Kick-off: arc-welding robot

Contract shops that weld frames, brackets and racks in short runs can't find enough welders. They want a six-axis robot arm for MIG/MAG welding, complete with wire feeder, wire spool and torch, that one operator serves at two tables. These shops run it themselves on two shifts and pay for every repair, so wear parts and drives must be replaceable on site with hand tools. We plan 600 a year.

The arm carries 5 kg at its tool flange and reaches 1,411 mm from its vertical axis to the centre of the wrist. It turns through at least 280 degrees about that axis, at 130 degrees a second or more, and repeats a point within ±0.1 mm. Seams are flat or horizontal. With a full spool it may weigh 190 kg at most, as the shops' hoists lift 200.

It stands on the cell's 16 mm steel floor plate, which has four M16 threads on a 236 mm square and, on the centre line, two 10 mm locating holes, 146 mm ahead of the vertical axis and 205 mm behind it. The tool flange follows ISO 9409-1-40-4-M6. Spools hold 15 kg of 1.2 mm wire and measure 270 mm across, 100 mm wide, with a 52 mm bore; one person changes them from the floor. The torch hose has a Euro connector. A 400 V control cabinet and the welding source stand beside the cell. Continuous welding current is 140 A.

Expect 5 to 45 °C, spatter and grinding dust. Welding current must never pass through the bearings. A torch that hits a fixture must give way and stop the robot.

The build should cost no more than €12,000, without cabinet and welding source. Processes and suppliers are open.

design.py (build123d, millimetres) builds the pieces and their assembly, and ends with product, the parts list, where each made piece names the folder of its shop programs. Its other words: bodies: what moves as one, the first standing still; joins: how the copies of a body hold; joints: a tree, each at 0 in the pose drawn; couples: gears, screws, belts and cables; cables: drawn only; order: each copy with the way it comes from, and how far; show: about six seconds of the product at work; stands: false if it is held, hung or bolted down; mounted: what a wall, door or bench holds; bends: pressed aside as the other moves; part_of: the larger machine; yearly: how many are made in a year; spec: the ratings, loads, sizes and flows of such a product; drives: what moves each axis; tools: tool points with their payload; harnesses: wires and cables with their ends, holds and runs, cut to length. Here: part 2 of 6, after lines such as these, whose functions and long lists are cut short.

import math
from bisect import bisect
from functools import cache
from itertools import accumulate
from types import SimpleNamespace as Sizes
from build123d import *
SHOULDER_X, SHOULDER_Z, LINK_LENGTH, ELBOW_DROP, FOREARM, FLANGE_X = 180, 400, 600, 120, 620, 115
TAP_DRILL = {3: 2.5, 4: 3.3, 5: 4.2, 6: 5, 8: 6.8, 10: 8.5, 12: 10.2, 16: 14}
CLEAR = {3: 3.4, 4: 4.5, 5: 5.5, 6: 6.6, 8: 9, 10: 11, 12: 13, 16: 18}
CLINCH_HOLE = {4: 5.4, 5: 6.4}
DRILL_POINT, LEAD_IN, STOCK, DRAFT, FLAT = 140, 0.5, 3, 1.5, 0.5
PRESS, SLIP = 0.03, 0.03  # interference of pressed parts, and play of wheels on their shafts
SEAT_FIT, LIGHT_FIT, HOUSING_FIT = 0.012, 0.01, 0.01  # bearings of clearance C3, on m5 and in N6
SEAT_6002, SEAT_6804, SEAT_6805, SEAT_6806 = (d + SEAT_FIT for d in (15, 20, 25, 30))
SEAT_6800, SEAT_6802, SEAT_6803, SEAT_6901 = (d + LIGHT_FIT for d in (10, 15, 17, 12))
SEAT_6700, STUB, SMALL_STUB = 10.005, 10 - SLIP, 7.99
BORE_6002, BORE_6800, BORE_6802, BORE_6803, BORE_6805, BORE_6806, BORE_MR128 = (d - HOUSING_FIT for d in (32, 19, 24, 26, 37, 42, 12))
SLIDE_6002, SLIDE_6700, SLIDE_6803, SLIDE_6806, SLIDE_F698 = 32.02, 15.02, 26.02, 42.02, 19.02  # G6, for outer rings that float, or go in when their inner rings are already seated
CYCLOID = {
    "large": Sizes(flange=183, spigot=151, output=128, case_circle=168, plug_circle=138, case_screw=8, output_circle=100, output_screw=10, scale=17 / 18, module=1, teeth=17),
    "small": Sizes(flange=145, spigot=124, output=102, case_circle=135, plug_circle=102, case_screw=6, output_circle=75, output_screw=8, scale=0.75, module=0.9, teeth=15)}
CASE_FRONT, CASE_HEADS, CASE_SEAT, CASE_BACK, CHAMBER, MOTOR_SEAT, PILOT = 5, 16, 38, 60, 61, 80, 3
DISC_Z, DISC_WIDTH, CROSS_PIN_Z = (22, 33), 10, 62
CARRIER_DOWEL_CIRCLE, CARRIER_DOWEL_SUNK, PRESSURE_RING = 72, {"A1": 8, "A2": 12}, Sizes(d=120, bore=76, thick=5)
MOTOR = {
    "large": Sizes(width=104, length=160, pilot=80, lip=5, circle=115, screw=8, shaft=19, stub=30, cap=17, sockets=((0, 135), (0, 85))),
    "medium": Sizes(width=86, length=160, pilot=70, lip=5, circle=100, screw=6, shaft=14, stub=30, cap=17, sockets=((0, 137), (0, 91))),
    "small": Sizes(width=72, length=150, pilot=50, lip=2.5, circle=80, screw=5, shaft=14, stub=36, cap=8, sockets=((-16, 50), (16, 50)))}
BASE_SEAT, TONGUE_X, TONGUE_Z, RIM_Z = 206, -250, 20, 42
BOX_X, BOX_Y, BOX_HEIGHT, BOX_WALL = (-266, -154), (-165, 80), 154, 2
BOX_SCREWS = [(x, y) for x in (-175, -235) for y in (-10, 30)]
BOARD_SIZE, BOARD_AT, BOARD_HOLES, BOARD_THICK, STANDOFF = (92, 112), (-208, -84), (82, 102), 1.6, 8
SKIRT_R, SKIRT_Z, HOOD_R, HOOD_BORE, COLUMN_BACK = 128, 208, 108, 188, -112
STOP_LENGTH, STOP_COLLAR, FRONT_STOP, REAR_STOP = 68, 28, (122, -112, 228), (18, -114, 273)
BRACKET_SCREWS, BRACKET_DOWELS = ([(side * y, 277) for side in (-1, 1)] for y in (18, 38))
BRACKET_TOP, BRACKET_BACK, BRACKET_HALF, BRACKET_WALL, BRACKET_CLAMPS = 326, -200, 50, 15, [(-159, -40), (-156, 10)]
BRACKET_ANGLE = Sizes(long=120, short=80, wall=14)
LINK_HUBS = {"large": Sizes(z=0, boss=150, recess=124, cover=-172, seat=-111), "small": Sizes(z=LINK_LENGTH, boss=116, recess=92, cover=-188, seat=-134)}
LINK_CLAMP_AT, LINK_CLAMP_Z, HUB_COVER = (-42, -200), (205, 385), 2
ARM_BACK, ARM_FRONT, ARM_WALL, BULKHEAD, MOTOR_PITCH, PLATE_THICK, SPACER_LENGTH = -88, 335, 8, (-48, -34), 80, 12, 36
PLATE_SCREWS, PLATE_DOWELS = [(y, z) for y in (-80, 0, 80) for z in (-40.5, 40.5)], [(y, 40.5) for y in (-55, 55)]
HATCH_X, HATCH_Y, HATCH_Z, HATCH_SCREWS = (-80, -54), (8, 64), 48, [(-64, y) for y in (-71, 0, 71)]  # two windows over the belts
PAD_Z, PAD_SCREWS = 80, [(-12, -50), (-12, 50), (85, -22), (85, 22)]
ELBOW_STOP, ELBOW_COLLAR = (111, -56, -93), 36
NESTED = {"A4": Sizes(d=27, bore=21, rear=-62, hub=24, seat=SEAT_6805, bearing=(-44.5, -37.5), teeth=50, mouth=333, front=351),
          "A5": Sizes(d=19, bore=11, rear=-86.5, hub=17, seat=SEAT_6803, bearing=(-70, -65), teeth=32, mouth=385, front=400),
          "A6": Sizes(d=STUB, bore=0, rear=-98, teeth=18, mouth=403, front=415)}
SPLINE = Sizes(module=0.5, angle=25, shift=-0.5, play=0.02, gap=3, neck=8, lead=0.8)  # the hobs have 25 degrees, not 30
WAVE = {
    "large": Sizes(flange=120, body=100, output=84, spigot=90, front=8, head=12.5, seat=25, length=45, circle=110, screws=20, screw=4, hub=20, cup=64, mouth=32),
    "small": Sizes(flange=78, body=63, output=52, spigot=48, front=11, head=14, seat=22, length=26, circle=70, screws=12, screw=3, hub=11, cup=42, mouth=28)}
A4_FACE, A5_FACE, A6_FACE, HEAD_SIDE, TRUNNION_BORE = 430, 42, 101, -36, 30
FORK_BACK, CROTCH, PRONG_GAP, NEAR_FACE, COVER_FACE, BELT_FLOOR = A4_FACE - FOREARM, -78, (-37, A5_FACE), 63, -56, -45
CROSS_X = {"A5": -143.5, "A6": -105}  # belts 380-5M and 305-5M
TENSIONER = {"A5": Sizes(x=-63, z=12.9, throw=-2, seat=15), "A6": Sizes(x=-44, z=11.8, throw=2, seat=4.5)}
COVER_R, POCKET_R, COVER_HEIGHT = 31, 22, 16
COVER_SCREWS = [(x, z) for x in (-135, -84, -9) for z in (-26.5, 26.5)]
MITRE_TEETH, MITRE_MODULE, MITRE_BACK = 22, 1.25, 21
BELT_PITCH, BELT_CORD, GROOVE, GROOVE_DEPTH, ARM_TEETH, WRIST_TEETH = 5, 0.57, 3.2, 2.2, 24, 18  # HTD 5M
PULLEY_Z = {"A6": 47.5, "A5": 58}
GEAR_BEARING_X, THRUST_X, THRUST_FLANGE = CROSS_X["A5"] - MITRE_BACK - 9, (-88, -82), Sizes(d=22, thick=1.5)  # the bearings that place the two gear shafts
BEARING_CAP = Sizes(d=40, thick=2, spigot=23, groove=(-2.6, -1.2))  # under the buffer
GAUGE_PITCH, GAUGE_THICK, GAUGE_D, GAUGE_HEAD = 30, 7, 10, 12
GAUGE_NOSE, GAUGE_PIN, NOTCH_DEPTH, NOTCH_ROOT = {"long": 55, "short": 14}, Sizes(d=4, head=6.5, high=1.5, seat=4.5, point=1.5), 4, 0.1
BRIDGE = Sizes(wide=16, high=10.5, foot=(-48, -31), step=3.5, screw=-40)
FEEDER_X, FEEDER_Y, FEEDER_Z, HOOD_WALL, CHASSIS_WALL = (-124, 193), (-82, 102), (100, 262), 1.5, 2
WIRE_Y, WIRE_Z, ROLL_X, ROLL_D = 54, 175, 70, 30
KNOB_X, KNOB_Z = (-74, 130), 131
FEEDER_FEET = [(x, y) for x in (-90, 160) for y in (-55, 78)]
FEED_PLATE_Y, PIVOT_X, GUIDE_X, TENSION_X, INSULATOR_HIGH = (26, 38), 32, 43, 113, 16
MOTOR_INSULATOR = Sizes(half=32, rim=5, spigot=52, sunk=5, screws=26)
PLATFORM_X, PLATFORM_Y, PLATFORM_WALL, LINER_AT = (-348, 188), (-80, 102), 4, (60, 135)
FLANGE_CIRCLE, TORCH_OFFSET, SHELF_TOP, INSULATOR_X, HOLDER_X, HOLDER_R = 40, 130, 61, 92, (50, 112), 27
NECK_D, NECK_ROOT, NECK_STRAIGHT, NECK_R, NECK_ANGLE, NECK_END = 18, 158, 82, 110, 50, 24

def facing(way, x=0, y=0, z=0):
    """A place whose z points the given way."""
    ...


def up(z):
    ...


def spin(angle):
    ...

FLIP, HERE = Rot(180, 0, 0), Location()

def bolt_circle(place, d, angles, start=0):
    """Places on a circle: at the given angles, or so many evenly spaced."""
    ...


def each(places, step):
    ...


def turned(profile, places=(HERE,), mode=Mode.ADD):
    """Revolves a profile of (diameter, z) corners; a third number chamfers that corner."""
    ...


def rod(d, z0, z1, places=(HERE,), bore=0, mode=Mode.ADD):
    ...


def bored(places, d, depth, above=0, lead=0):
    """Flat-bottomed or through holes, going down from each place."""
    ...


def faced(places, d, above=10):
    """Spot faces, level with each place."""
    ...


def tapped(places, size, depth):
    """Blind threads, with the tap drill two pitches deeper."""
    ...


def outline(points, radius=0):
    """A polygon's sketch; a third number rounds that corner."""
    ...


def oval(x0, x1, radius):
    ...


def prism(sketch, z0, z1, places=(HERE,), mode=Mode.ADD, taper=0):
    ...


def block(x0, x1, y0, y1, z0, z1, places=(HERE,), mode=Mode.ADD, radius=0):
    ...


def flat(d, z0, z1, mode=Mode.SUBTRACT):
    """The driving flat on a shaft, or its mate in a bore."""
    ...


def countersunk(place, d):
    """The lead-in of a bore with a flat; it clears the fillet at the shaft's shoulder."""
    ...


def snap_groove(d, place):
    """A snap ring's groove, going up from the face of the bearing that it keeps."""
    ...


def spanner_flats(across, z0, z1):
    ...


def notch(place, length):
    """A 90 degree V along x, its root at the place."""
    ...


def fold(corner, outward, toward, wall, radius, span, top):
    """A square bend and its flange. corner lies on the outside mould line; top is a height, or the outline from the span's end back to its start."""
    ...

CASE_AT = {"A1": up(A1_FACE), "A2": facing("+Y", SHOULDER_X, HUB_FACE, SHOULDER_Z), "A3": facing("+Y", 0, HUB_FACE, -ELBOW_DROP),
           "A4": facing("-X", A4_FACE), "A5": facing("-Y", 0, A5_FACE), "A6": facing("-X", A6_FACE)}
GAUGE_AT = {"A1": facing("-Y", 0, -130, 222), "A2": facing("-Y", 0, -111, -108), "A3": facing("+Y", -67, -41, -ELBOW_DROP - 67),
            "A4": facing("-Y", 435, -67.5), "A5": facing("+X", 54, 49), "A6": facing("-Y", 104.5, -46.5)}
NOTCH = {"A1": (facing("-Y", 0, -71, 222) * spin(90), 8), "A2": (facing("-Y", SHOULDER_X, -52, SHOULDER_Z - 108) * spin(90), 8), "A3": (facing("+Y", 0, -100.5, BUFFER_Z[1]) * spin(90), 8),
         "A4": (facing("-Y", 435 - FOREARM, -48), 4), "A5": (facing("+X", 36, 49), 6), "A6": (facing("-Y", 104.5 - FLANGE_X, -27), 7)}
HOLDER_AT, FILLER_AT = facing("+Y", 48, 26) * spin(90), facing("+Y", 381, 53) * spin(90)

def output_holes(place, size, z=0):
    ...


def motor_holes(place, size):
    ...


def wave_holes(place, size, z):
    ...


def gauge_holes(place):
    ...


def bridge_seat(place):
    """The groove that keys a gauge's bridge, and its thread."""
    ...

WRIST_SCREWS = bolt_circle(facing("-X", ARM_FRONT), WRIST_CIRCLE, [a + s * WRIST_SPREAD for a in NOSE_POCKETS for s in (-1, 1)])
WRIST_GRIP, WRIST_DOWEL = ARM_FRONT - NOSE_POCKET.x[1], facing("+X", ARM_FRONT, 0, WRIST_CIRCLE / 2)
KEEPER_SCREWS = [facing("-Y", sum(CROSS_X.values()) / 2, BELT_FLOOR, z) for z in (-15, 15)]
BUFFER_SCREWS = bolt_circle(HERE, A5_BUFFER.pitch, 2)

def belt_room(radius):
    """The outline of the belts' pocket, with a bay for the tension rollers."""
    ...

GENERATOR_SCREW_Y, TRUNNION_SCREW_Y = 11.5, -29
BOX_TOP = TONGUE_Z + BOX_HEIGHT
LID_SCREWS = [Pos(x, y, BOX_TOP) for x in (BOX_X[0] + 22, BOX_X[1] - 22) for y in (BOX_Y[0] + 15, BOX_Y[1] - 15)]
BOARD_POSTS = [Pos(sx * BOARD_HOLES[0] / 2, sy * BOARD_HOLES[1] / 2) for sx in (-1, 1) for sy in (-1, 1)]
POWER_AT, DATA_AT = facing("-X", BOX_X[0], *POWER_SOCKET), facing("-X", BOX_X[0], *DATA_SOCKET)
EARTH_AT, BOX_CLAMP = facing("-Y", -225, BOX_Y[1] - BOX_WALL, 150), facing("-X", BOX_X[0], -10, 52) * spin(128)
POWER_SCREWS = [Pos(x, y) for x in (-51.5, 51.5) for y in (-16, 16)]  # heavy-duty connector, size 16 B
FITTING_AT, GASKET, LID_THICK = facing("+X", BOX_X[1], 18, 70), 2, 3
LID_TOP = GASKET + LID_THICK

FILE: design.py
def make_junction_box():
    """Floor and ends; front and back are welded in all round."""
    (x0, x1), (y0, y1), t, bend = BOX_X, BOX_Y, BOX_WALL, 2 * BOX_WALL
    with BuildPart() as box:
        block(x0 + t, x1 - t, y0 + bend, y1 - bend, TONGUE_Z, TONGUE_Z + t)
        for y, way in ((y0, -1), (y1, 1)):
            span = sorted((way * (x0 + t), way * (x1 - t)))
            fold((0, y, TONGUE_Z), (0, way, 0), (0, 0, 1), t, t, span, BOX_HEIGHT - bend)
            fold((0, y, BOX_TOP), (0, 0, 1), (0, -way, 0), t, t, span, 24)
        bored([Pos(x, y, TONGUE_Z + t) for x, y in BOX_SCREWS], CLEAR[6], t)
        bored([Pos(*BOARD_AT, TONGUE_Z + t) * p for p in BOARD_POSTS], 4.2, t)
        bored([*LID_SCREWS, EARTH_AT], CLINCH_HOLE[4], t)
    return box.part


def make_box_lid():
    with BuildPart() as lid:
        block(*BOX_X, *BOX_Y, BOX_TOP + GASKET, BOX_TOP + LID_TOP, radius=4)
        bored(each(LID_SCREWS, up(LID_TOP)), 5, LID_THICK)
    return lid.part


def make_lid_gasket():
    """Foam 3 thick, which the lid squeezes by a third."""
    (x0, x1), (y0, y1) = BOX_X, BOX_Y
    with BuildPart() as gasket:
        block(x0, x1, y0 + 2, y1 - 2, BOX_TOP, BOX_TOP + 3, radius=3)
        block(x0 + 8, x1 - 8, y0 + 24, y1 - 24, BOX_TOP, BOX_TOP + 3, mode=Mode.SUBTRACT, radius=4)
        bored(each(LID_SCREWS, up(3)), 5, 3)
    return gasket.part


def make_box_front():
    with BuildPart() as front:
        block(*BOX_Y, TONGUE_Z, BOX_TOP, BOX_X[1] - BOX_WALL, BOX_X[1], [facing("+X")], radius=2 * BOX_WALL)
        bored([FITTING_AT], 40.5, BOX_WALL)
    return front.part


def make_box_back():
    t = BOX_WALL
    with BuildPart() as back:
        block(*BOX_Y, TONGUE_Z, BOX_TOP, BOX_X[0], BOX_X[0] + t, [facing("+X")], radius=2 * t)
        block(-41, 41, -17.5, 17.5, -t, 0, [POWER_AT], Mode.SUBTRACT, 3)
        bored([DATA_AT], 25.5, t)
        bored([POWER_AT * p for p in POWER_SCREWS], CLINCH_HOLE[4], t)
        bored([BOX_CLAMP], CLEAR[8], BOX_WALL)
    return back.part


def make_resolver_board():
    with BuildPart() as board:
        with BuildSketch():
            Rectangle(*BOARD_SIZE)
            with Locations(*BOARD_POSTS):
                Circle(1.6, mode=Mode.SUBTRACT)
        extrude(amount=BOARD_THICK)
    return board.part


KEY_HOLE, KEY_HOLES = 14, [facing("-X", BRACKET_BACK, y, z) for y, z in BRACKET_SCREWS]  # for the driver
BACK_CLAMP, TOP_CLAMP = facing("-X", BRACKET_BACK, 0, 232) * spin(120), Pos(-191, -10, BRACKET_TOP)


def make_cable_bracket():
    """A length of rolled angle that arches over the harness behind the column, and carries the striker."""
    a, x, z = BRACKET_ANGLE, BRACKET_BACK, BRACKET_TOP
    with BuildPart() as bracket:
        prism(outline([(x, z), (x, z - a.long), (x + a.wall, z - a.long), (x + a.wall, z - a.wall), (x + a.short, z - a.wall), (x + a.short, z)]), -BRACKET_HALF, BRACKET_HALF, [facing("-Y")])
        bored(KEY_HOLES, KEY_HOLE, a.wall)
        bored([*[Pos(*at, z) for at in BRACKET_CLAMPS], BACK_CLAMP], 8, a.wall)
        tapped([TOP_CLAMP], 8, 13)
    return bracket.part


def make_bracket_foot():
    """Welded under the angle's short leg. Its dowels lead the A1 stop's blow into the column."""
    with BuildPart() as foot:
        block(-BRACKET_HALF - 2, BRACKET_HALF + 2, 258, BRACKET_TOP - BRACKET_ANGLE.wall, COLUMN_BACK - BRACKET_WALL, COLUMN_BACK, [facing("+X")], radius=2)
        for holes, d in ((BRACKET_SCREWS, CLEAR[10]), (BRACKET_DOWELS, 10)):
            bored([facing("+X", COLUMN_BACK, y, z) for y, z in holes], d, BRACKET_WALL)
    return foot.part


ELBOW_FLATS = (32, 2, 12)


def make_elbow_stop():
    """Struck sideways, so it widens toward its root."""
    with BuildPart() as pin:
        turned([(0, -22), (16, -22, 1.4), (16, -4), (13, -4), (13, 0), (ELBOW_COLLAR, 0, 0.5), (ELBOW_COLLAR, 10), (31, 12), (20, 42), (20, STOP_LENGTH, 1), (0, STOP_LENGTH)])
        spanner_flats(*ELBOW_FLATS)
    return pin.part


def make_stop_pin():
    with BuildPart() as pin:
        turned([(0, -20), (12, -20, 1.2), (12, -4), (9.4, -4), (9.4, 0), (STOP_COLLAR, 0, 0.5), (STOP_COLLAR, 4), (20, 8), (20, STOP_LENGTH, 1), (0, STOP_LENGTH)])
        bored([facing("+X", 10, 0, 18)], 6.6, 20)  # for a tommy bar
    return pin.part


def make_hub_cover(size):
    hub = LINK_HUBS[size]
    with BuildPart() as cover:
        with BuildSketch():
            Circle(hub.boss / 2)
            with PolarLocations((hub.boss + hub.recess) / 4, 4, 45):
                Circle(CLEAR[4] / 2, mode=Mode.SUBTRACT)
        extrude(amount=HUB_COVER)
    return cover.part


def make_pressure_ring():
    """Spreads the force of the A2 carrier's screws on the link arm's aluminium, to 110 MPa."""
    r = PRESSURE_RING
    with BuildPart() as ring:
        rod(r.d, 0, r.thick, bore=r.bore)
        bored(output_holes(HERE, "large"), CLEAR[10], r.thick)
    return ring.part


def make_filler_block():
    with BuildPart() as filler:
        block(-22, 22, -8, 8, 0, GAUGE_THICK, radius=3)
        bored(gauge_holes(up(GAUGE_THICK)), CLEAR[4], GAUGE_THICK)
        bored(gauge_holes(up(GAUGE_THICK)), 7.5, 4)
        bored([up(GAUGE_THICK)], 6, GAUGE_THICK)
    return filler.part


def make_filler_cap():
    with BuildPart() as cap:
        turned([(0, -6.8), (6, -6.8, 0.6), (6, -1.5), (4.6, -1.5), (4.6, 0), (19, 0, 0.5), (19, 8, 1.5), (0, 8)])
    return cap.part


def make_gauge_holder():
    """Stands on the head and aims its gauge at the rim of the near prong."""
    seat = HOLDER_AT.inverse() * GAUGE_AT["A5"]
    with BuildPart() as holder:
        half = [(22, 0), (22, GAUGE_THICK, 1), (8, GAUGE_THICK, 3), (8, seat.position.Z + 8, 5)]
        prism(outline([*half, *[(-x, *rest) for x, *rest in half[::-1]]]), -6, 6, [facing("-Y")])
        bored(gauge_holes(up(GAUGE_THICK)), CLEAR[4], GAUGE_THICK)
        bored(gauge_holes(up(GAUGE_THICK)), 7.5, 4)
        bored(bolt_circle(FLIP, 12, 2), 3, 5)
        bored([seat], GAUGE_D, 16)
    return holder.part


def make_gauge_bridge():
    b = BRIDGE
    with BuildPart() as bridge:
        block(b.foot[0], 8, -b.wide / 2, b.wide / 2, -b.high, 0, radius=2)
        block(b.foot[1], 10, -b.wide, b.wide, -b.high, b.step - b.high, mode=Mode.SUBTRACT)
        bored([HERE], GAUGE_D, b.high)
        bored([Pos(b.screw, 0)], CLEAR[5], b.high)
    return bridge.part


GAUGE_FLOOR, GAUGE_BORES = -6.5, (4.05, 7)


def make_gauge_cartridge(size):
    nose, seat, (guide, room) = GAUGE_NOSE[size], GAUGE_D + PRESS, GAUGE_BORES
    with BuildPart() as cartridge:
        turned([(guide, -nose), (9.5, -nose, 0.5), (9.5, -12), (seat, -11), (seat, 0), (16, 0, 0.3), (16, GAUGE_HEAD, 1), (room, GAUGE_HEAD), (room, GAUGE_FLOOR), (guide, GAUGE_FLOOR)])
    return cartridge.part


def make_gauge_pin(size):
    p, tip = GAUGE_PIN, -GAUGE_NOSE[size]
    with BuildPart() as pin:
        turned([(0, tip), (p.d, tip, p.point), (p.d, p.seat), (p.head, p.seat), (p.head, p.seat + p.high), (0, p.seat + p.high)])
    return pin.part


def spur(module, teeth, backlash=0.08, angle=20, addendum=1, dedendum=1.25, rounded=0):
    """The outline of an involute gear or spline, with a tooth on x; its roots are rounded to so many modules high."""
    pitch, pressure = module * teeth / 2, math.radians(angle)
    base, tip, root = pitch * math.cos(pressure), pitch + addendum * module, pitch - dedendum * module
    foot = root + rounded * module

    def flank(r, side, k):
        roll = math.acos(min(base / r, 1))
        half = (math.pi * module / 2 - backlash) / (2 * pitch) + math.tan(pressure) - pressure - math.tan(roll) + roll
        return Vector(r, 0).rotate(Axis.Z, 360 * k / teeth + side * math.degrees(half))

    with BuildSketch(mode=Mode.PRIVATE) as gear:
        with BuildLine():
            for k in range(teeth):
                for side in (-1, 1):
                    ThreePointArc(*[flank(r, side, k) for r in (foot, pitch, tip)])
                Line(flank(tip, -1, k), flank(tip, 1, k))
                if rounded:
                    ThreePointArc(flank(foot, 1, k), Vector(root, 0).rotate(Axis.Z, 360 * (k + 0.5) / teeth), flank(foot, -1, k + 1))
                else:
                    Line(flank(root, 1, k), flank(root, -1, k + 1))
        make_face()
    return gear.sketch


PINION_Z, PINION = (2, 12), {"large": Sizes(sleeve=30, bore=19), "small": Sizes(sleeve=22, bore=14)}


def make_pinion(size):
    c, p, end = CYCLOID[size], PINION[size], MOTOR_SEAT - 4
    neck, collar = c.module * (c.teeth - 3), c.module * (c.teeth + 3)
    with BuildPart() as pinion:
        turned([(0, PINION_Z[1]), (neck, PINION_Z[1]), (neck, 36), (collar, 36), (p.sleeve, 43), (p.sleeve, end, 0.5), (p.bore, end, 0.5), (p.bore, 49), (0, 49)])
        prism(spur(c.module, c.teeth), *PINION_Z)
        bored([facing("+Y", 0, 20, CROSS_PIN_Z)], 5, 40)
    return pinion.part


# ---------------------------------------------------------------- wrist drive

def make_motor_plate():
    """z runs backward from the arm's end."""
    m, top = MOTOR["small"], up(PLATE_THICK)
    seats = [top * Pos(y, 0) for y in (-MOTOR_PITCH, 0, MOTOR_PITCH)]
    with BuildPart() as plate:
        prism(oval(-78, 78, 47), 0, PLATE_THICK)
        bored(seats[1:2], m.pilot, PLATE_THICK, lead=LEAD_IN)
        bored(seats[::2], m.pilot + 2, PLATE_THICK, lead=LEAD_IN)  # the outer motors shift 0.75 each way on M4 screws, which takes up 3 mm of belt
        bored(motor_holes(seats[1], "small"), m.screw, PLATE_THICK)
        bored([p for s in seats[::2] for p in motor_holes(s, "small")], 4, PLATE_THICK)
        bored([top * Pos(y, z) for y, z in PLATE_DOWELS], 6, PLATE_THICK)
        bored([top * Pos(y, z) for y, z in PLATE_SCREWS], CLEAR[5], PLATE_THICK)
        bored([top * Pos(y, z) for y, z in PLATE_SCREWS], 9.5, 6)
    return plate.part


def make_belt_hatch():
    with BuildPart() as hatch:
        block(HATCH_X[0] - 6, HATCH_X[1] + 6, -78, 78, 0, HUB_COVER, radius=9)
        bored([Pos(x, y, HUB_COVER) for x, y in HATCH_SCREWS], CLEAR[4], HUB_COVER)
    return hatch.part


ACCESS_AT = facing("+Y", 9, MOTOR["small"].width / 2, 16)  # for the key to the coupling's rear clamp, which frees the motor from its shaft


def make_motor_spacer():
    m = MOTOR["small"]
    with BuildPart() as spacer:
        block(-m.width / 2, m.width / 2, -m.width / 2, m.width / 2, 0, SPACER_LENGTH, radius=7)
        rod(m.pilot - 0.04, -PILOT, 0)
        bored([up(SPACER_LENGTH)], 40, SPACER_LENGTH + PILOT)
        bored([up(SPACER_LENGTH)], m.pilot, PILOT, lead=LEAD_IN)
        bored(motor_holes(up(SPACER_LENGTH), "small"), CLEAR[5], SPACER_LENGTH)
        bored([ACCESS_AT], 8, 22)
    return spacer.part


# Two bushes, pressed down to the shoulders of reamed seats, steady the A6 shaft in the A5 tube: the two whirl at 10,000 rpm and run at 6,000
STEADY = Sizes(seat=12, deep=70, length=12)
STEADY_X = (NESTED["A5"].rear + STEADY.deep - STEADY.length, NESTED["A5"].front - STEADY.deep)


def spline_d(axis, modules):
    """A diameter, so many modules larger than a spline's pitch circle."""
    return SPLINE.module * (NESTED[axis].teeth + modules)


def spline_teeth(axis, play, addendum, dedendum, rounded=0):
    thinned = -2 * SPLINE.shift * SPLINE.module * math.tan(math.radians(SPLINE.angle))
    return spur(SPLINE.module, NESTED[axis].teeth, thinned + play, SPLINE.angle, addendum, dedendum, rounded)


def spline_socket(axis):
    """The outline that is broached into a wrist shaft's mouth."""
    return spline_teeth(axis, 0, 0.75, 0.5)


def splined(axis):
    prism(spline_socket(axis), NESTED[axis].mouth, NESTED[axis].front + 1, mode=Mode.SUBTRACT)


def socket_bore(axis):
    """The bore under that spline, from the chip room out to the mouth."""
    s, room, minor = NESTED[axis], spline_d(axis, 2.4), spline_d(axis, -1)
    return [(room, s.front + SPLINE.gap), (room, s.front), (minor, s.front), (minor, s.mouth, SPLINE.lead)]


def nested_blank(axis):
    """A long shaft as turned; the neck lets the hob run out."""
    s = NESTED[axis]
    tip, neck, start = spline_d(axis, 1), spline_d(axis, -3.6), s.mouth - SPLINE.gap
    front = [(s.d, start - SPLINE.neck - 2), (tip, start - SPLINE.neck), (neck, start - SPLINE.neck), (neck, start), (tip, start), (tip, s.front, SPLINE.lead)]
    rear = [(s.hub - SLIP, s.rear, LEAD_IN), (s.hub - SLIP, s.bearing[0]), (s.seat, s.bearing[0] + 0.8), (s.seat, s.bearing[1]), (s.d, s.bearing[1])] if s.bore else [(s.d, s.rear, LEAD_IN)]
    with BuildPart() as blank:
        turned([(s.bore, s.rear), *rear, *front, (s.bore, s.front)])
        if s.bore:
            bored([up(s.rear) * FLIP, up(s.front)], STEADY.seat if axis == "A5" else s.bore, STEADY.deep, lead=LEAD_IN)
    return blank.part


def make_nested_shaft(axis):
    s = NESTED[axis]
    with BuildSketch(mode=Mode.PRIVATE) as gaps:
        Circle(s.d)
        add(spline_teeth(axis, SPLINE.play, 0.55, 1.25 - SPLINE.shift, 0.4), mode=Mode.SUBTRACT)
    with BuildPart() as shaft:
        add(nested_blank(axis))
        prism(gaps.sketch, s.mouth - SPLINE.gap, s.front, mode=Mode.SUBTRACT)
        if s.bore:
            flat(s.hub - SLIP, s.rear, s.bearing[0])
    return shaft.part


def make_steady_bush():
    d, end = STEADY.seat + PRESS, STEADY.length
    return make_turned([(10.02, 0, LEAD_IN), (d - 0.3, 0), (d, 0.6), (d, end - 0.6), (d - 0.3, end), (10.02, end, LEAD_IN)])


# Along the arm, the rear faces of the bearings and seals on the wrist's three in-line shafts, and of the A4 wave generator and its nut
A4_BEARING_X, A5_STEADY_X, A6_STEADY_X = (347, 358), 418, 421
A4_SEAL_X, HUB_SEAL_X, FORK_SEAL_X, INNER_SEAL_X = 338, 411, 428, 426.5
GENERATOR_X, RING_NUT_X, GENERATOR_SEAT, RING_NUT = 386, 398, 27, Sizes(thread=26, d=30, length=7, slot=4, deep=2)


def a4_input_blank():
    s, (rear, front), land, seat, nut = NESTED["A4"], A4_BEARING_X, 30 - SLIP, GENERATOR_SEAT - LIGHT_FIT, RING_NUT_X
    return make_turned([(land, s.mouth, 1), (land, rear - 0.5), (SEAT_6806, rear), (SEAT_6806, rear + 7), (33, rear + 7), (33, front), (SEAT_6806, front), (SEAT_6806, front + 7),
                        (29.9, front + 7.5), (29.9, GENERATOR_X, 0.3), (seat, GENERATOR_X), (seat, nut - 0.5, 0.2), (24.4, nut - 0.5), (24.4, nut + 1.5), (RING_NUT.thread, nut + 1.5),
                        (RING_NUT.thread, nut + 8, 0.7), (24 - SLIP, nut + 8), (24 - SLIP, 416.5, 0.8), (s.bore, 416.5), (s.bore, s.front + SPLINE.gap, 1), *socket_bore("A4")])


def make_a4_input_shaft():
    """Runs in two bearings of the wrist housing; a ring nut clamps the wave generator against its shoulder."""
    with BuildPart() as shaft:
        add(a4_input_blank())
        splined("A4")
        flat(GENERATOR_SEAT - LIGHT_FIT, GENERATOR_X, RING_NUT_X - 0.5)
    return shaft.part


def make_ring_nut():
    """A tube spanner reaches its slots through the hollow output."""
    n = RING_NUT
    with BuildPart() as nut:
        turned([(n.thread, 0), (n.d, 0, 0.3), (n.d, n.length, 0.3), (n.thread, n.length)])
        block(0, n.d, -n.slot / 2, n.slot / 2, n.length - n.deep, n.length, bolt_circle(HERE, 0, 4), Mode.SUBTRACT)
    return nut.part


GEAR_X = {axis: FOREARM + x - MITRE_BACK for axis, x in CROSS_X.items()}  # backs of the two in-line mitre gears
GEAR_SHAFT_END = {"A5": GEAR_X["A5"] + 11, "A6": FOREARM + THRUST_X[1] - 0.5}


def a5_gear_blank():
    s, steady, gear, end, seal = NESTED["A5"], A5_STEADY_X, GEAR_X["A5"], GEAR_SHAFT_END["A5"], INNER_SEAL_X
    return make_turned([(19.9, s.mouth, 0.5), (19.9, steady - 0.5), (SEAT_6804, steady), (SEAT_6804, steady + 7), (22.5, steady + 7), (25 - SLIP, FORK_SEAL_X), (25 - SLIP, 438, 0.5),
                        (20, 438), (20, gear - 9), (SEAT_6002, gear - 9), (SEAT_6002, gear - 0.5), (15 - SLIP, gear), (15 - SLIP, end, 0.3), (s.bore, end), (s.bore, seal + 3),
                        (14, seal + 3), (14, seal), (SLIDE_6700, seal - 0.7), (SLIDE_6700, A6_STEADY_X - 1), (15.5, A6_STEADY_X - 2), (15.5, s.front + SPLINE.gap), *socket_bore("A5")])


def make_a5_gear_shaft():
    """Its front bearing is kept in the fork by a snap ring; the rear one floats in the A4 output."""
    with BuildPart() as shaft:
        add(a5_gear_blank())
        splined("A5")
        flat(15 - SLIP, GEAR_X["A5"], GEAR_SHAFT_END["A5"])
    return shaft.part


def a6_gear_blank():
    s, steady, gear, end = NESTED["A6"], A6_STEADY_X, GEAR_X["A6"], GEAR_SHAFT_END["A6"]
    drilled, room = spline_d("A6", -1), s.front + SPLINE.gap
    with BuildPart() as blank:
        turned([(14, s.mouth, 0.5), (14, steady - 1, 0.5), (11.4, steady - 1), (11.4, steady), (SEAT_6700, steady), (SEAT_6700, steady + 4), (STUB, steady + 4.5), (STUB, gear, 0.4),
                (SMALL_STUB, gear), (SMALL_STUB, end, 0.4), (0, end), (0, room + 1), (drilled, room + 1), (drilled, room), *socket_bore("A6")])
        tapped([up(end)], 4, 10)
    return blank.part


def make_a6_gear_shaft():
    """Its end screw clamps gear, spacer and bearing, whose flange leads the gear's thrust into the fork; the rear bearing floats."""
    with BuildPart() as shaft:
        add(a6_gear_blank())
        splined("A6")
        flat(SMALL_STUB, GEAR_X["A6"], GEAR_SHAFT_END["A6"])
    return shaft.part


def make_bearing_cap():
    """Shuts the gear chamber with an O-ring, squeezed 20%, and stands 0.05 off the flanged bearing."""
    c, end = BEARING_CAP, THRUST_X[1] - CROTCH + 0.05
    d, (g0, g1) = c.spigot - 0.04, c.groove
    with BuildPart() as cap:
        turned([(0, 0), (17, 0), (17, end), (d, end, 0.3), (d, g0), (c.spigot - 1.6, g0), (c.spigot - 1.6, g1), (d, g1), (d, 0), (c.d, 0), (c.d, c.thick, 0.5), (0, c.thick)])
        bored(each(BUFFER_SCREWS, up(c.thick)), CLEAR[4], c.thick)
    return cap.part


def make_coupling():
    """Places the A6 shaft; its bellows take up the motor's offset."""
    folds = [(d, z + k) for z in (-110, -107, -104, -101) for d, k in ((20, 0), (25, 1.5))]
    with BuildPart() as coupling:
        turned([(14, -120, 0.5), (28, -120, 0.5), (28, -110), *folds, (20, -98), (28, -98), (28, -88, 0.5), (STUB, -88, 0.5), (STUB, -98), (18, -98), (18, -110), (14, -110)])
    return coupling.part


def pulley_d(teeth):
    return teeth * BELT_PITCH / math.pi - 2 * BELT_CORD


def pulley_grooves(teeth, z0, z1):
    root = pulley_d(teeth) / 2 - GROOVE_DEPTH
    with BuildSketch(mode=Mode.PRIVATE) as grooves:
        with PolarLocations(root + GROOVE / 2 + 2, teeth):
            SlotCenterToCenter(4, GROOVE)
    prism(grooves.sketch, z0, z1, mode=Mode.SUBTRACT)


ARM_PULLEY, WRIST_PULLEY, PULLEY_WIDTH, MOTOR_HUB = pulley_d(ARM_TEETH), pulley_d(WRIST_TEETH), 11, 11.5
PULLEY_SCREW = 5

# Broached bores with a flat: diameter, from, to
D_BORES = {"A4 pulley": (NESTED["A4"].hub, 7.5, 28), "A5 pulley": (NESTED["A5"].hub, 0, 16.5), "Wrist pulley": (10, 0, 10), "Feed roll": (21, -5, 5), "Roll sleeve": (16, -7, 6.5)}


def make_motor_pulley():
    end = MOTOR_HUB + PULLEY_WIDTH
    with BuildPart() as pulley:
        turned([(14, 0, 0.5), (28, 0, 0.5), (28, 10), (43, 10), (43, MOTOR_HUB), (ARM_PULLEY, MOTOR_HUB), (ARM_PULLEY, end, 0.5), (14, end, 0.5)])
        pulley_grooves(ARM_TEETH, MOTOR_HUB, end)
        bored([facing("+X", 14, 0, PULLEY_SCREW)], 4, 10)
    return pulley.part


def make_a4_pulley():
    """Holds the bearing that places the A5 tube."""
    w, (bore, shoulder, end) = PULLEY_WIDTH, D_BORES["A4 pulley"]
    with BuildPart() as pulley:
        turned([(BORE_6803, 0, 0.3), (ARM_PULLEY, 0, 0.5), (ARM_PULLEY, w), (43, w), (43, w + 1.5), (32, w + 1.5), (32, 23, 0.5), (28, 23), (28, end), (bore, end), (bore, shoulder), (BORE_6803, shoulder)])
        snap_groove(26, up(shoulder - 5) * FLIP)
        pulley_grooves(ARM_TEETH, 0, w)
        flat(bore, shoulder, end, Mode.ADD)
    return pulley.part


def make_a5_pulley():
    w, (bore, _, end) = PULLEY_WIDTH, D_BORES["A5 pulley"]
    with BuildPart() as pulley:
        turned([(bore, 0), (ARM_PULLEY, 0, 0.5), (ARM_PULLEY, w), (43, w), (43, w + 1.5), (19.6, w + 1.5), (19.6, end), (bore, end)])
        pulley_grooves(ARM_TEETH, 0, w)
        flat(bore, 0, end, Mode.ADD)
    return pulley.part


def make_wrist_pulley():
    with BuildPart() as pulley:
        turned([(32, 1), (WRIST_PULLEY, 1), (WRIST_PULLEY, 10, 0.3), (10, 10), (10, 0), (12, 0), (12.6, 0.3), (32, 0.3)])  # its hub bears on the shaft's shoulder alone
        pulley_grooves(WRIST_TEETH, 1, 10)
        flat(*D_BORES["Wrist pulley"], Mode.ADD)
        countersunk(up(10), 10)
    return pulley.part


ECCENTRIC_FOOT = 12.5


def make_eccentric(axis):
    """Turned by a pin spanner until the belt is taut, then clamped by its screw; the roller's seat lies on z."""
    t = TENSIONER[axis]
    top = t.seat + 6
    with BuildPart() as eccentric:
        turned([(0, 0), (15, 0), (15, t.seat), (SEAT_6901, t.seat), (SEAT_6901, top, 0.3), (0, top)])
        if t.seat > ECCENTRIC_FOOT:  # a slim foot passes the lower belt
            rod(24, 0, ECCENTRIC_FOOT, [Pos(-t.throw, 0)], 10, Mode.SUBTRACT)
        bored([Pos(-t.throw, 0, top)], CLEAR[4], top)
        bored([Pos(1.8 * t.throw, 0, top)], 2, 4)
    return eccentric.part


HOUSING_AT = facing("+X", ARM_FRONT)
HOUSING_FLOOR, HOUSING_LENGTH = 35, A4_FACE - WAVE["large"].seat - ARM_FRONT
HOUSING_PLUGS = [facing("+Z", 374, 0, 56), facing("-Z", 374, 0, -56)]  # vent and drain


def make_wrist_housing():
    """Carries the whole wrist, which comes off the arm with eight screws and keeps its grease."""
    w, end, inside = WAVE["large"], HOUSING_LENGTH, HOUSING_AT.inverse()
    seal, rear, front = (x - ARM_FRONT for x in (A4_SEAL_X, *A4_BEARING_X))
    with BuildPart() as housing:
        turned([(36, -4, 1), (57.9, -4, 0.5), (57.9, 0), (111, 0, 1), (112, 19), (115, 21), (115, 27), (118, 29), (118, 58), (w.flange, 59), (w.flange, end, 1), (w.spigot, end, 1),
                (w.spigot, HOUSING_FLOOR), (BORE_6806, HOUSING_FLOOR, 1), (BORE_6806, rear), (40, rear, 0.3), (40, seal), (36, seal)])  # seats of two bearings 6806 and a lip seal
        snap_groove(42, up(front + 7))
        tapped([inside * p for p in WRIST_SCREWS], 6, 15)
        bored([inside * WRIST_DOWEL * FLIP], 6, 9)
        tapped(wave_holes(inside * CASE_AT["A4"], "large", w.seat), w.screw, 9)
        block(-35, 35, -9, 9, 0, 10, [inside * FILLER_AT], Mode.SUBTRACT)
        bored(gauge_holes(inside * FILLER_AT), 4, 13)
        bored([inside * FILLER_AT], CLEAR[5], 10)
        prism(oval(0, 12, 7.5), 0, 10, [inside * p for p in HOUSING_PLUGS], Mode.SUBTRACT)
        bored([inside * p for p in HOUSING_PLUGS], 8, 13)
        bridge_seat(inside * GAUGE_AT["A4"])
    return housing.part


CROSS_BEARING_Z, CROSS_SEAL_Z = (MITRE_BACK, 36), 30.5  # a lip seal runs on the collar between them


def make_cross_shaft(axis):
    """z runs outward from the apex of its mitre gear."""
    seat, (inner, outer) = PULLEY_Z[axis], CROSS_BEARING_Z
    with BuildPart() as shaft:
        turned([(0, 10), (SMALL_STUB, 10, 0.3), (SMALL_STUB, inner), (SEAT_6002, inner, 0.5), (SEAT_6002, inner + 9), (20 - SLIP, inner + 9), (20 - SLIP, outer, 0.8), (SEAT_6002, outer),
                (SEAT_6002, seat, 0.5), (STUB, seat), (STUB, seat + 10, 0.3), (0, seat + 10)])
        flat(SMALL_STUB, 10, inner)
        flat(STUB, seat, seat + 10)
    return shaft.part


def make_a6_input_shaft():
    """Its end screw draws the wave generator against its shoulder."""
    seat, end = 76, 83.5
    with BuildPart() as shaft:
        turned([(0, 10), (SMALL_STUB, 10, 0.3), (SMALL_STUB, MITRE_BACK), (SEAT_6002, MITRE_BACK, 0.5), (SEAT_6002, 33), (19, 33), (19, 66), (SEAT_6002, 66), (SEAT_6002, seat, 0.5),
                (9.99, seat), (9.99, end, 0.3), (0, end)])
        flat(SMALL_STUB, 10, MITRE_BACK)
        flat(9.99, seat, end)
        tapped([up(end)], 4, 10)
    return shaft.part


# Outward along A5: the idler's outer bearing, the bearing that places the A5 input shaft in it, the seals round and inside the idler, and the trunnion's O-ring
IDLER_BEARING_Z, A5_BEARING_Z, IDLER_SEAL_Z, INNER_SEAL_Z, TRUNNION_SEAL_Z = 41, 49.5, 37.5, 44.5, 33.5


def make_a5_input_shaft():
    """Runs in two bearings inside the idler; a set screw of the wave generator bears on each of the two flats at its tip."""
    seat, z, tip = PULLEY_Z["A5"], A5_BEARING_Z, -24
    with BuildPart() as shaft:
        turned([(0, tip), (SMALL_STUB, tip, 0.5), (SMALL_STUB, 15), (STUB, 18), (STUB, z), (SEAT_6800, z), (SEAT_6800, z + 5), (12.5, z + 5), (12.5, seat), (STUB, seat), (STUB, seat + 10, 0.3), (0, seat + 10)])
        snap_groove(10, up(z) * FLIP)
        block(4 - FLAT, 5, -3, 3, tip, -8, bolt_circle(HERE, 0, (0, 90)), Mode.SUBTRACT)
        flat(STUB, seat, seat + 10)
    return shaft.part


def make_idler_tube():
    """One piece with its pulley."""
    seat, z, land = PULLEY_Z["A6"], IDLER_BEARING_Z, 17 - SLIP
    with BuildPart() as tube:
        turned([(BORE_MR128, 10, 0.3), (15 - SLIP, 10, 0.3), (15 - SLIP, MITRE_BACK), (SEAT_6802, MITRE_BACK + 0.5), (SEAT_6802, 27), (land, 30), (land, z - 0.5), (SEAT_6803, z), (SEAT_6803, z + 5),
                (19.6, z + 5), (19.6, seat), (32, seat), (32, seat + 1), (WRIST_PULLEY, seat + 1), (WRIST_PULLEY, seat + 10, 0.3), (BORE_6800, seat + 10, 0.3), (BORE_6800, A5_BEARING_Z),
                (14, A5_BEARING_Z, 1), (14, INNER_SEAL_Z), (11, INNER_SEAL_Z), (11, 13.5), (BORE_MR128, 13.5)])
        snap_groove(19, up(A5_BEARING_Z + 5))
        pulley_grooves(WRIST_TEETH, seat + 1, seat + 10)
        flat(15, 10, MITRE_BACK)
    return tube.part


def make_trunnion():
    """Slides into the head, where two set screws hold it by one groove, and an O-ring in the other is squeezed 20%; runs in the far prong and carries the idler."""
    z, seal = IDLER_BEARING_Z, IDLER_SEAL_Z
    with BuildPart() as trunnion:
        turned([(BORE_6802, MITRE_BACK, 0.3), (29.98, MITRE_BACK, 0.5), (29.98, 37.5), (SEAT_6806, 38), (SEAT_6806, 45), (33, 45), (33, 46.5), (SLIDE_6803, 46.5, 0.3), (SLIDE_6803, z),
                (23, z, 0.4), (23, seal), (20, seal), (20, 26), (BORE_6802, 26)])
        rod(31, -2.2, 2.2, [up(-TRUNNION_SCREW_Y)], 29, Mode.SUBTRACT)
        rod(31, -1, 1, [up(TRUNNION_SEAL_Z)], 27.6, Mode.SUBTRACT)
    return trunnion.part


def make_trunnion_ring():
    """Faced to set the mesh of the idler's mitre gear."""
    with BuildPart() as ring:
        rod(33.5, 0, 2, bore=30.1)
    return ring.part


GEAR_SPACER = 28.35


def make_gear_spacer():
    """Faced to set the mesh of the A6 gear shaft's mitre gear from the bearing ahead of it."""
    with BuildPart() as spacer:
        rod(11.4, 0, GEAR_SPACER, bore=8.1)
    return spacer.part


KEEPER_THICK = 1.5


def make_bearing_keeper():
    with BuildPart() as keeper:
        prism(oval(*CROSS_X.values(), POCKET_R - 1), 0, KEEPER_THICK)
        bored([Pos(x, 0, KEEPER_THICK) for x in CROSS_X.values()], 27, KEEPER_THICK)
        bored([Pos(p.position.X, p.position.Z, KEEPER_THICK) for p in KEEPER_SCREWS], CLEAR[3], KEEPER_THICK)
    return keeper.part


COVER_ROUND, COVER_ROOM, ROLLER_BAY, COVER_GRIP = 10, 13.5, 11, 6


def make_belt_cover():
    with BuildPart() as cover:
        prism(oval(CROSS_X["A5"], 0, COVER_R), 0, COVER_HEIGHT)
        fillet(cover.edges().group_by(Axis.Z)[-1], COVER_ROUND)
        prism(oval(CROSS_X["A5"], 0, POCKET_R - 2), 0, COVER_ROOM, mode=Mode.SUBTRACT)
        prism(belt_room(POCKET_R - 2), 0, ROLLER_BAY, mode=Mode.SUBTRACT)
        seats = [Pos(x, z, COVER_GRIP) for x, z in COVER_SCREWS]
        faced(seats, 6.5)
        bored(seats, CLEAR[3], COVER_GRIP)
    return cover.part


FLANGE_SCREWS, FLANGE_DOWEL, HUB_SCREWS = bolt_circle(HERE, FLANGE_CIRCLE, 4, 45), Pos(0, FLANGE_CIRCLE / 2), bolt_circle(HERE, 17, 6)
HUB_DOWELS = bolt_circle(up(A6_FACE - FLANGE_X) * FLIP, 42, 2)  # they carry the torque
FLANGE_NOTCH = (facing("+X").inverse() * NOTCH["A6"][0], NOTCH["A6"][1])


def make_tool_flange():
    """ISO 9409-1-40-4-M6."""
    back = A6_FACE - FLANGE_X
    with BuildPart() as flange:
        turned([(0, back - 4), (8 - SLIP, back - 4, 0.5), (8 - SLIP, back), (58, back, 0.5), (58, -7, 0.5), (50, -7), (50, 0, 0.5), (25, 0, 0.5), (25, -9), (0, -9)])
        bored(FLANGE_SCREWS, 6, -back)
        bored([FLANGE_DOWEL], 6, -back)
        bored(each(HUB_SCREWS, up(-9)), CLEAR[4], 5)
        bored(HUB_DOWELS, 5, 6.5)
        notch(*FLANGE_NOTCH)
    return flange.part


# ---------------------------------------------------------------- torch

INSULATOR_LENGTH, BRACKET_FOOT, BRACKET_WIDTH = 25, 37, 46
BRACKET_SIDE = [(INSULATOR_LENGTH, -23), (BRACKET_FOOT, -23), (BRACKET_FOOT, -3, 8), (108, 53, 8), (124, 53), (124, SHELF_TOP), (INSULATOR_LENGTH, SHELF_TOP)]
POST_AT, POST_HEIGHT = Pos(INSULATOR_X, 0, SHELF_TOP), TORCH_OFFSET - HOLDER_R - SHELF_TOP
SENSOR_PORT = facing("+Y", 0, HOLDER_R, HOLDER_X[0] + 8)
POST_SCREWS, HOLDER_SCREWS, POST_DOWELS = bolt_circle(FLIP, 28, 2, 90), bolt_circle(FLIP, 24, 2), bolt_circle(HERE, 36, 2, 45)
SENSOR_KEY, NECK_KEY = Pos(0, 22.5, HOLDER_X[1]), Pos(0, 11.25)  # dowels clock the sensor in the holder, and body and neck on the sensor
# Spanner flats: across, from, to
FLATS = {"Sensor ring": (46, 44, 50), "Torch body": (12, 19, 26), "Body nut": (36, 35, 40), "Hose nut": (36, 16, 27), "Union nut": (32, 175, 183), "Gas diffuser": (9, 22, 29)}
BODY_SHANK, BODY_SHOULDER, HOSE_FACE, HOSE_RING_Z = 18, 40, 25, 19.5
BODY_SPRING = Sizes(d=35.5, bore=18.3, thick=0.9, fitted=1.2)  # DIN 2093 C, 2.05 high when free: 830 N, or 9 MPa in the carrier


def make_flange_insulator():  # its screws have no sleeves, so the torch insulator alone bars the welding current
    end = INSULATOR_LENGTH
    with BuildPart() as disc:
        turned([(0, -4), (24.9, -4, 0.5), (24.9, 0), (56, 0, 0.5), (56, end, 0.5), (19.9, end), (19.9, end + 3, 0.5), (0, end + 3)])
        bored(each(FLANGE_SCREWS, up(end)), CLEAR[6], end)
        bored([FLANGE_DOWEL * FLIP], 6, 8.5)
        bored([FLANGE_DOWEL * up(end)], 6, 8.5)
    return disc.part


def make_torch_bracket():
    with BuildPart() as bracket:
        prism(outline(BRACKET_SIDE), -BRACKET_WIDTH / 2, BRACKET_WIDTH / 2, [facing("-Y")])
        seats = [facing("+X", BRACKET_FOOT) * p for p in FLANGE_SCREWS]
        faced(seats[:2], 11, 40)
        bored(seats, CLEAR[6], 12)
        bored([facing("-X", INSULATOR_LENGTH)], 20, 4)
        bored([facing("+X", INSULATOR_LENGTH) * FLANGE_DOWEL * FLIP], 6, 9)
        bored([POST_AT * p for p in POST_DOWELS], 5, 6.5)
        seats = [POST_AT * p * up(12) for p in POST_SCREWS]
        faced(seats, 11, 20)
        bored(seats, CLEAR[6], 12)
    return bracket.part


def make_torch_insulator():
    with BuildPart() as post:
        turned([(0, 0), (48, 0, 1), (48, POST_HEIGHT, 1), (0, POST_HEIGHT)])
        tapped(POST_SCREWS, 6, 15)
        bored(HOLDER_SCREWS, 9.5, POST_HEIGHT - 12)
        bored(HOLDER_SCREWS, CLEAR[5], POST_HEIGHT)
        bored(each(POST_DOWELS, FLIP) + each(POST_DOWELS, up(POST_HEIGHT)), 5, 6.5)
    return post.part


HOLDER_DOWELS = [facing("-Y", p.position.Y, -HOLDER_R, INSULATOR_X + p.position.X) for p in POST_DOWELS]


def make_torch_holder():
    """z runs along the torch, as in all its round pieces."""
    r = HOLDER_R
    with BuildPart() as holder:
        prism(outline([(-r, -r, 3), (r, -r, 3), (r, r, r - 1), (-r, r, r - 1)]), *HOLDER_X)
        bored([SENSOR_PORT], 9, 12)
        bored([up(HOLDER_X[1])], 36, HOLDER_X[1] - HOLDER_X[0], lead=LEAD_IN)
        bored([facing("-Y", 0, -r, INSULATOR_X + p.position.X) for p in HOLDER_SCREWS], 5, 12)
        bored(HOLDER_DOWELS, 5, 6.5)
        bored([SENSOR_KEY], 3, 5)
    return holder.part


def make_sensor_ring():
    with BuildPart() as ring:
        turned([(36, 44.5), (50, 44.5, 1), (50, HOLDER_X[0], 0.5), (36, HOLDER_X[0])])
        spanner_flats(*FLATS["Sensor ring"])
    return ring.part


def make_torch_body():
    """Clamped in the sensor's moving carrier alone. The flats of its tail key the hose; an O-ring at each end is squeezed 20%."""
    with BuildPart() as body:
        turned([(8, 19), (13.6, 19, 0.3), (13.6, 26), (16, 26, 1), (16, BODY_SHOULDER - 3), (13.6, BODY_SHOULDER - 3), (13.6, BODY_SHOULDER), (BODY_SHANK, BODY_SHOULDER),
                (BODY_SHANK, 146), (27.6, 146), (27.6, 155), (30, 155, 1), (30, 168, 1), (17.02, 168, 0.5), (17.02, NECK_ROOT - 0.5), (12, NECK_ROOT - 0.5), (12, NECK_ROOT - 1.6), (8, NECK_ROOT - 1.6)])
        spanner_flats(*FLATS["Torch body"])
        bored([NECK_KEY * up(168)], 3, 22)
    return body.part


def make_body_nut():
    """Tightened on the body's own shoulder, metal on metal, while the hose is off and its flats lie open. Its rear face takes the welding current
    from the hose; the disc spring on its front face clamps the body in the sensor's carrier."""
    _, flange, front = FLATS["Body nut"]
    with BuildPart() as nut:
        turned([(16, HOSE_FACE), (30, HOSE_FACE, 1), (30, flange - 3), (27.6, flange - 3), (27.6, flange), (38, flange, 0.5), (38, front, 0.5), (16, front)])
        spanner_flats(*FLATS["Body nut"])
    return nut.part


def make_body_spring():
    s = BODY_SPRING
    return make_turned([(s.d, 0), (s.d, s.thick), (s.bore, s.fitted), (s.bore, s.fitted - s.thick)])


def make_hose_nut():
    """Swivels on the hose's end behind a wire ring, and draws it against the body nut."""
    with BuildPart() as nut:
        turned([(22.3, 16), (38, 16, 1.5), (38, 34.5, 0.5), (30, 34.5), (30, 23), (30.4, 23), (30.4, 19), (22.3, 19, 0.8)])
        spanner_flats(*FLATS["Hose nut"])
    return nut.part


def make_union_nut():
    with BuildPart() as nut:
        turned([(30, 154), (35, 154, 1), (35, 183, 1), (NECK_D + 0.4, 183), (NECK_D + 0.4, 174), (30.4, 174), (30.4, 170), (30, 170)])
        spanner_flats(*FLATS["Union nut"])
    return nut.part


def make_neck_collar():
    with BuildPart() as collar:
        turned([(8, NECK_ROOT), (16.98, NECK_ROOT, 0.5), (16.98, 168), (28, 168, 0.3), (28, 174, 0.3), (NECK_D, 174), (NECK_D, 190, 0.5),
                (13.05, 190, 0.3), (13.05, NECK_ROOT + 3), (8, NECK_ROOT + 3)])
        bored([NECK_KEY * up(168) * FLIP], 3.02, 4.8)
    return collar.part


SLEEVE_SCREW = facing("+Y", 0, 17, 203)


def make_neck_sleeve():
    """Bridges the 4 mm between the live collar and the dead jacket."""
    with BuildPart() as sleeve:
        turned([(NECK_D + 0.1, 184, 0.5), (31, 184, 1), (31, 198), (34, 199), (34, 207, 1), (NECK_D + 0.1, 207, 0.5)])
        bored([SLEEVE_SCREW], 4, 10, 1)
    return sleeve.part


# The neck's three tubes are threaded on one another while straight, and bent together: diameter, bore, start, and how far short of the tip
NECK_TUBES = {"Torch neck": (13, 9, NECK_ROOT + 3, 0), "Neck insulation": (15.9, 13.1, 190, 6), "Neck jacket": (NECK_D, 16, 194, 6)}
NECK_THREAD = 12
NECK_TIP = Pos(0, -NECK_R, NECK_ROOT + NECK_STRAIGHT) * Rot(NECK_ANGLE, 0, 0) * Pos(0, NECK_R, NECK_END)


def make_neck_tube(name):
    d, bore, start, short = NECK_TUBES[name]
    with BuildPart() as neck:
        with BuildLine(Plane.YZ, mode=Mode.PRIVATE) as path:
            Line((0, start), (0, NECK_ROOT + NECK_STRAIGHT))
            bend = CenterArc((-NECK_R, NECK_ROOT + NECK_STRAIGHT), NECK_R, 0, NECK_ANGLE)
            Line(bend @ 1, bend @ 1 + (bend % 1) * (NECK_END - short))
        with BuildSketch(Plane.XY.offset(start)):
            Circle(d / 2)
            Circle(bore / 2, mode=Mode.SUBTRACT)
        sweep(path=path.wire())
        if not short:
            bored([NECK_TIP], 10, NECK_THREAD, 1)
    return neck.part


GAS_HOLES = [spin(a) * facing("+X", 5.25, 0, 15) for a in (0, 90)]


# A funnel and a cone lead the 4 mm liner into a seat that centres it against the contact tip; the gas leaves before that seat
LINER = Sizes(mouth=8.2, way=6, way_end=16.3, seat=4.2, cone=60, end=23)
DIFFUSER_Z, TIP_THREAD = (-10, 29), Sizes(deep=6.5, drilled=8)


def make_gas_diffuser():
    (rear, front), n, slope = DIFFUSER_Z, LINER, 0.5 / math.tan(math.radians(LINER.cone / 2))
    with BuildPart() as diffuser:
        turned([(n.mouth, rear), (10, rear, 0.5), (10, -2), (8.4, -2), (8.4, 0), (14, 0, 0.7), (14, 12, 0.7), (10.5, 12), (10.5, front, 0.5), (n.seat, front),
                (n.seat, n.way_end + (n.way - n.seat) * slope), (n.way, n.way_end), (n.way, rear + (n.mouth - n.way) * slope)])
        bored([up(front)], TAP_DRILL[6], TIP_THREAD.drilled)
        bored([up(front)], 6, TIP_THREAD.deep)
        bored(GAS_HOLES, 2, 12, 1)
        spanner_flats(*FLATS["Gas diffuser"])
    return diffuser.part


def make_gas_nozzle():
    with BuildPart() as nozzle:
        turned([(18, 0, 0.3), (21, 0, 0.3), (21, 36), (16, 54), (13, 54), (17, 36), (17, 12), (18, 12)])
    return nozzle.part


# ---------------------------------------------------------------- wire feeder and spool

ARM_CLAMP, DECK_CLAMP = facing("-Z", -322, -60, PAD_Z), Pos(-290, -62, PAD_Z + PLATFORM_WALL)
LINER_GLAND, GLAND_HOLE = facing("-X", PLATFORM_X[0], *LINER_AT), 32.5
UPRIGHT_SCREW = facing("+X", PLATFORM_X[0] + PLATFORM_WALL, 38, 102)  # earthing point of the platform


def make_platform():
    (x0, x1), (y0, y1), t, high = PLATFORM_X, PLATFORM_Y, PLATFORM_WALL, 86
    with BuildPart() as platform:
        prism(outline([(x0 + 2 * t, y0), (x1, y0, 8), (x1, y1 - 2 * t, 8), (x0 + 2 * t, y1 - 2 * t)]), PAD_Z, PAD_Z + t)
        fold((x0, 0, PAD_Z), (-1, 0, 0), (0, 0, 1), t, t, (y0, y1 - 2 * t), high)
        fold((x0, y1, PAD_Z), (0, 1, 0), (1, 0, 0), t, t, (-high, -2 * t - 2), [(-2 * t - 2, 78), (-18, 78), (-high, 22)])  # gusset
        fold((0, y1, PAD_Z + t), (0, 1, 0), (0, 0, -1), t, t, (14 - x1, -x0 - 2 * t - 2), 22)  # stiffening lip
        top = PAD_Z + t
        bored([Pos(x, y, top) for x, y in PAD_SCREWS], CLEAR[8], t)
        bored([Pos(x, y, top) for x, y in FEEDER_FEET], 6, t)
        bored([ARM_CLAMP, DECK_CLAMP], 8, t)
        bored([LINER_GLAND], GLAND_HOLE, t)
        bored([UPRIGHT_SCREW], 5, t)
    return platform.part


CHASSIS_X, CHASSIS_Y = (FEEDER_X[0], FEEDER_X[1] - 2), (FEEDER_Y[0] + HOOD_WALL, FEEDER_Y[1] - HOOD_WALL)
FEEDER_FLOOR = FEEDER_Z[0] + CHASSIS_WALL
EURO_AT, SENSOR_SOCKET_AT, COUPLER_AT = (facing("+X", CHASSIS_X[1], y, z) for y, z in ((WIRE_Y, WIRE_Z), (-62, 173), (-21, 177)))
INLET_AT, VALVE_AT, CONTROL_AT, CURRENT_AT = (facing("-X", CHASSIS_X[0], y, z) for y, z in ((WIRE_Y, WIRE_Z), (-15, 135), (-45, 205), (10, 222)))
EURO_SCREWS = bolt_circle(HERE, 62, 4, 45)
FRONT_SCREW = facing("+X", CHASSIS_X[1], 18, 213)  # earthing point of the chassis
HOOD_KNOBS = [facing(way, x, y, KNOB_Z) for way, y in (("+Y", FEEDER_Y[1]), ("-Y", FEEDER_Y[0])) for x in KNOB_X]
CLINCH_NUTS = each(HOOD_KNOBS, up(-HOOD_WALL))
FEED_PLATE_SCREWS = [facing("-Z", x, sum(FEED_PLATE_Y) / 2, FEEDER_FLOOR) for x in (32, 110)]
FEED_PLATE_FEET = each(FEED_PLATE_SCREWS, up(-INSULATOR_HIGH))  # the drive is at the wire's voltage and stands on insulators


def make_feeder_chassis():
    (x0, x1), (y0, y1), z, t = CHASSIS_X, CHASSIS_Y, FEEDER_Z[0], CHASSIS_WALL
    bend, high = 2 * t, FEEDER_Z[1] - FEEDER_Z[0] - 4
    with BuildPart() as chassis:
        block(x0 + bend, x1 - bend, y0 + bend, y1 - bend, z, z + t)
        for way, x, y in ((-1, x0, y0), (1, x1, y1)):
            a, b = sorted((-way * (y0 + bend + 1), -way * (y1 - bend - 1)))
            fold((x, 0, z), (way, 0, 0), (0, 0, 1), t, t, (a, b), [(b, 48), (b + bend, 48), (b + bend, high), (a - bend, high), (a - bend, 48), (a, 48)])
            fold((0, y, z), (0, way, 0), (0, 0, 1), t, t, sorted((way * (x0 + bend + 1), way * (x1 - bend - 1))), 44)
        bored([Pos(x, y, FEEDER_FLOOR) for x, y in FEEDER_FEET] + each(FEED_PLATE_SCREWS, up(t)), CLEAR[6], t)
        bored([EURO_AT, CURRENT_AT, CONTROL_AT], 25.5, t)
        bored([SENSOR_SOCKET_AT, COUPLER_AT, INLET_AT, VALVE_AT], 16.5, t)
        bored([FRONT_SCREW, *[EURO_AT * p for p in EURO_SCREWS]], CLINCH_HOLE[4], t)
        bored(CLINCH_NUTS, CLINCH_HOLE[5], t)
    return chassis.part


def make_feeder_hood():
    (x0, x1), (y0, y1), (z0, z1), t = FEEDER_X, FEEDER_Y, FEEDER_Z, HOOD_WALL
    bend, high = 2 * t, z1 - z0
    with BuildPart() as hood:
        block(x0, x1 - bend, y0 + bend, y1 - bend, z1 - t, z1)
        end = x1 - bend - 1
        fold((0, y0, z1), (0, -1, 0), (0, 0, -1), t, t, (x0, end), [(end, 5), (x1, 5), (x1, high, 2), (x0, high, 2)])
        fold((0, y1, z1), (0, 1, 0), (0, 0, -1), t, t, (-end, -x0), [(-x0, high, 2), (-x1, high, 2), (-x1, 5), (-end, 5)])
        fold((x1, 0, z1), (1, 0, 0), (0, 0, -1), t, t, (y0 + bend + 1, y1 - bend - 1), 43)
        bored(HOOD_KNOBS, 6.2, t)
        block(-3.1, 3.1, -40, 0, -t, 0, HOOD_KNOBS[2:], Mode.SUBTRACT)  # slots: the far knobs are only eased
    return hood.part


DRIVE_AT, PRESSURE_AT = (facing("+Y", ROLL_X, 0, WIRE_Z + side * ROLL_D / 2) for side in (-1, 1))
PIVOT_AT, TENSION_AT = facing("+Y", PIVOT_X, 0, WIRE_Z + ROLL_D / 2), facing("+Y", TENSION_X, 0, 165)
GUIDE_AT = facing("+Y", GUIDE_X, FEED_PLATE_Y[1], WIRE_Z)
FEED_SCREWS, LEVER_THICK, LEVER_HALF = bolt_circle(HERE, 40, 4, 45), 10, 9
RIM_SCREWS, FEED_SCREW_Z = [Pos(x * MOTOR_INSULATOR.screws, y * MOTOR_INSULATOR.screws) * FLIP for x in (-1, 1) for y in (-1, 1)], -1


def make_feed_plate():
    (y0, y1), foot = FEED_PLATE_Y, FEEDER_FLOOR + INSULATOR_HIGH
    with BuildPart() as plate:
        prism(outline([(16, foot), (126, foot), (126, 192), (16, 206)], 4), -y1, -y0, [facing("-Y")])
        bored([DRIVE_AT * up(y1)], 34, y1 - y0)
        bored([DRIVE_AT * up(y0) * FLIP], MOTOR_INSULATOR.spigot, MOTOR_INSULATOR.sunk + 0.3, lead=LEAD_IN)
        bored([DRIVE_AT * up(y0) * p for p in RIM_SCREWS], 4, y1 - y0)
        bored([PIVOT_AT * up(y1), TENSION_AT * up(y1)], 8, y1 - y0)
        tapped(FEED_PLATE_FEET, 6, 12)
        bored([GUIDE_AT], 6, y1 - y0)
    return plate.part


def make_motor_insulator():
    """Parts the motor from the live plate: the motor's screws lie sunk, 4 from the plate, and four others hold the rim."""
    n = MOTOR_INSULATOR
    with BuildPart() as flange:
        block(-n.half, n.half, -n.half, n.half, -n.rim, 0, radius=6)
        rod(n.spigot - 0.1, 0, n.sunk)
        bored([up(n.sunk)], 28, n.rim + n.sunk)
        bored(each(FEED_SCREWS, up(n.sunk)), 8, n.sunk - FEED_SCREW_Z)
        bored(FEED_SCREWS + each(RIM_SCREWS, FLIP), CLEAR[4], n.rim)
    return flange.part


LEVER_REACH, LEVER_SLOT = TENSION_X - PIVOT_X, oval(0, 16, 3.2)
LEVER_FORK = facing("+Y", LEVER_REACH, LEVER_HALF, LEVER_THICK / 2)
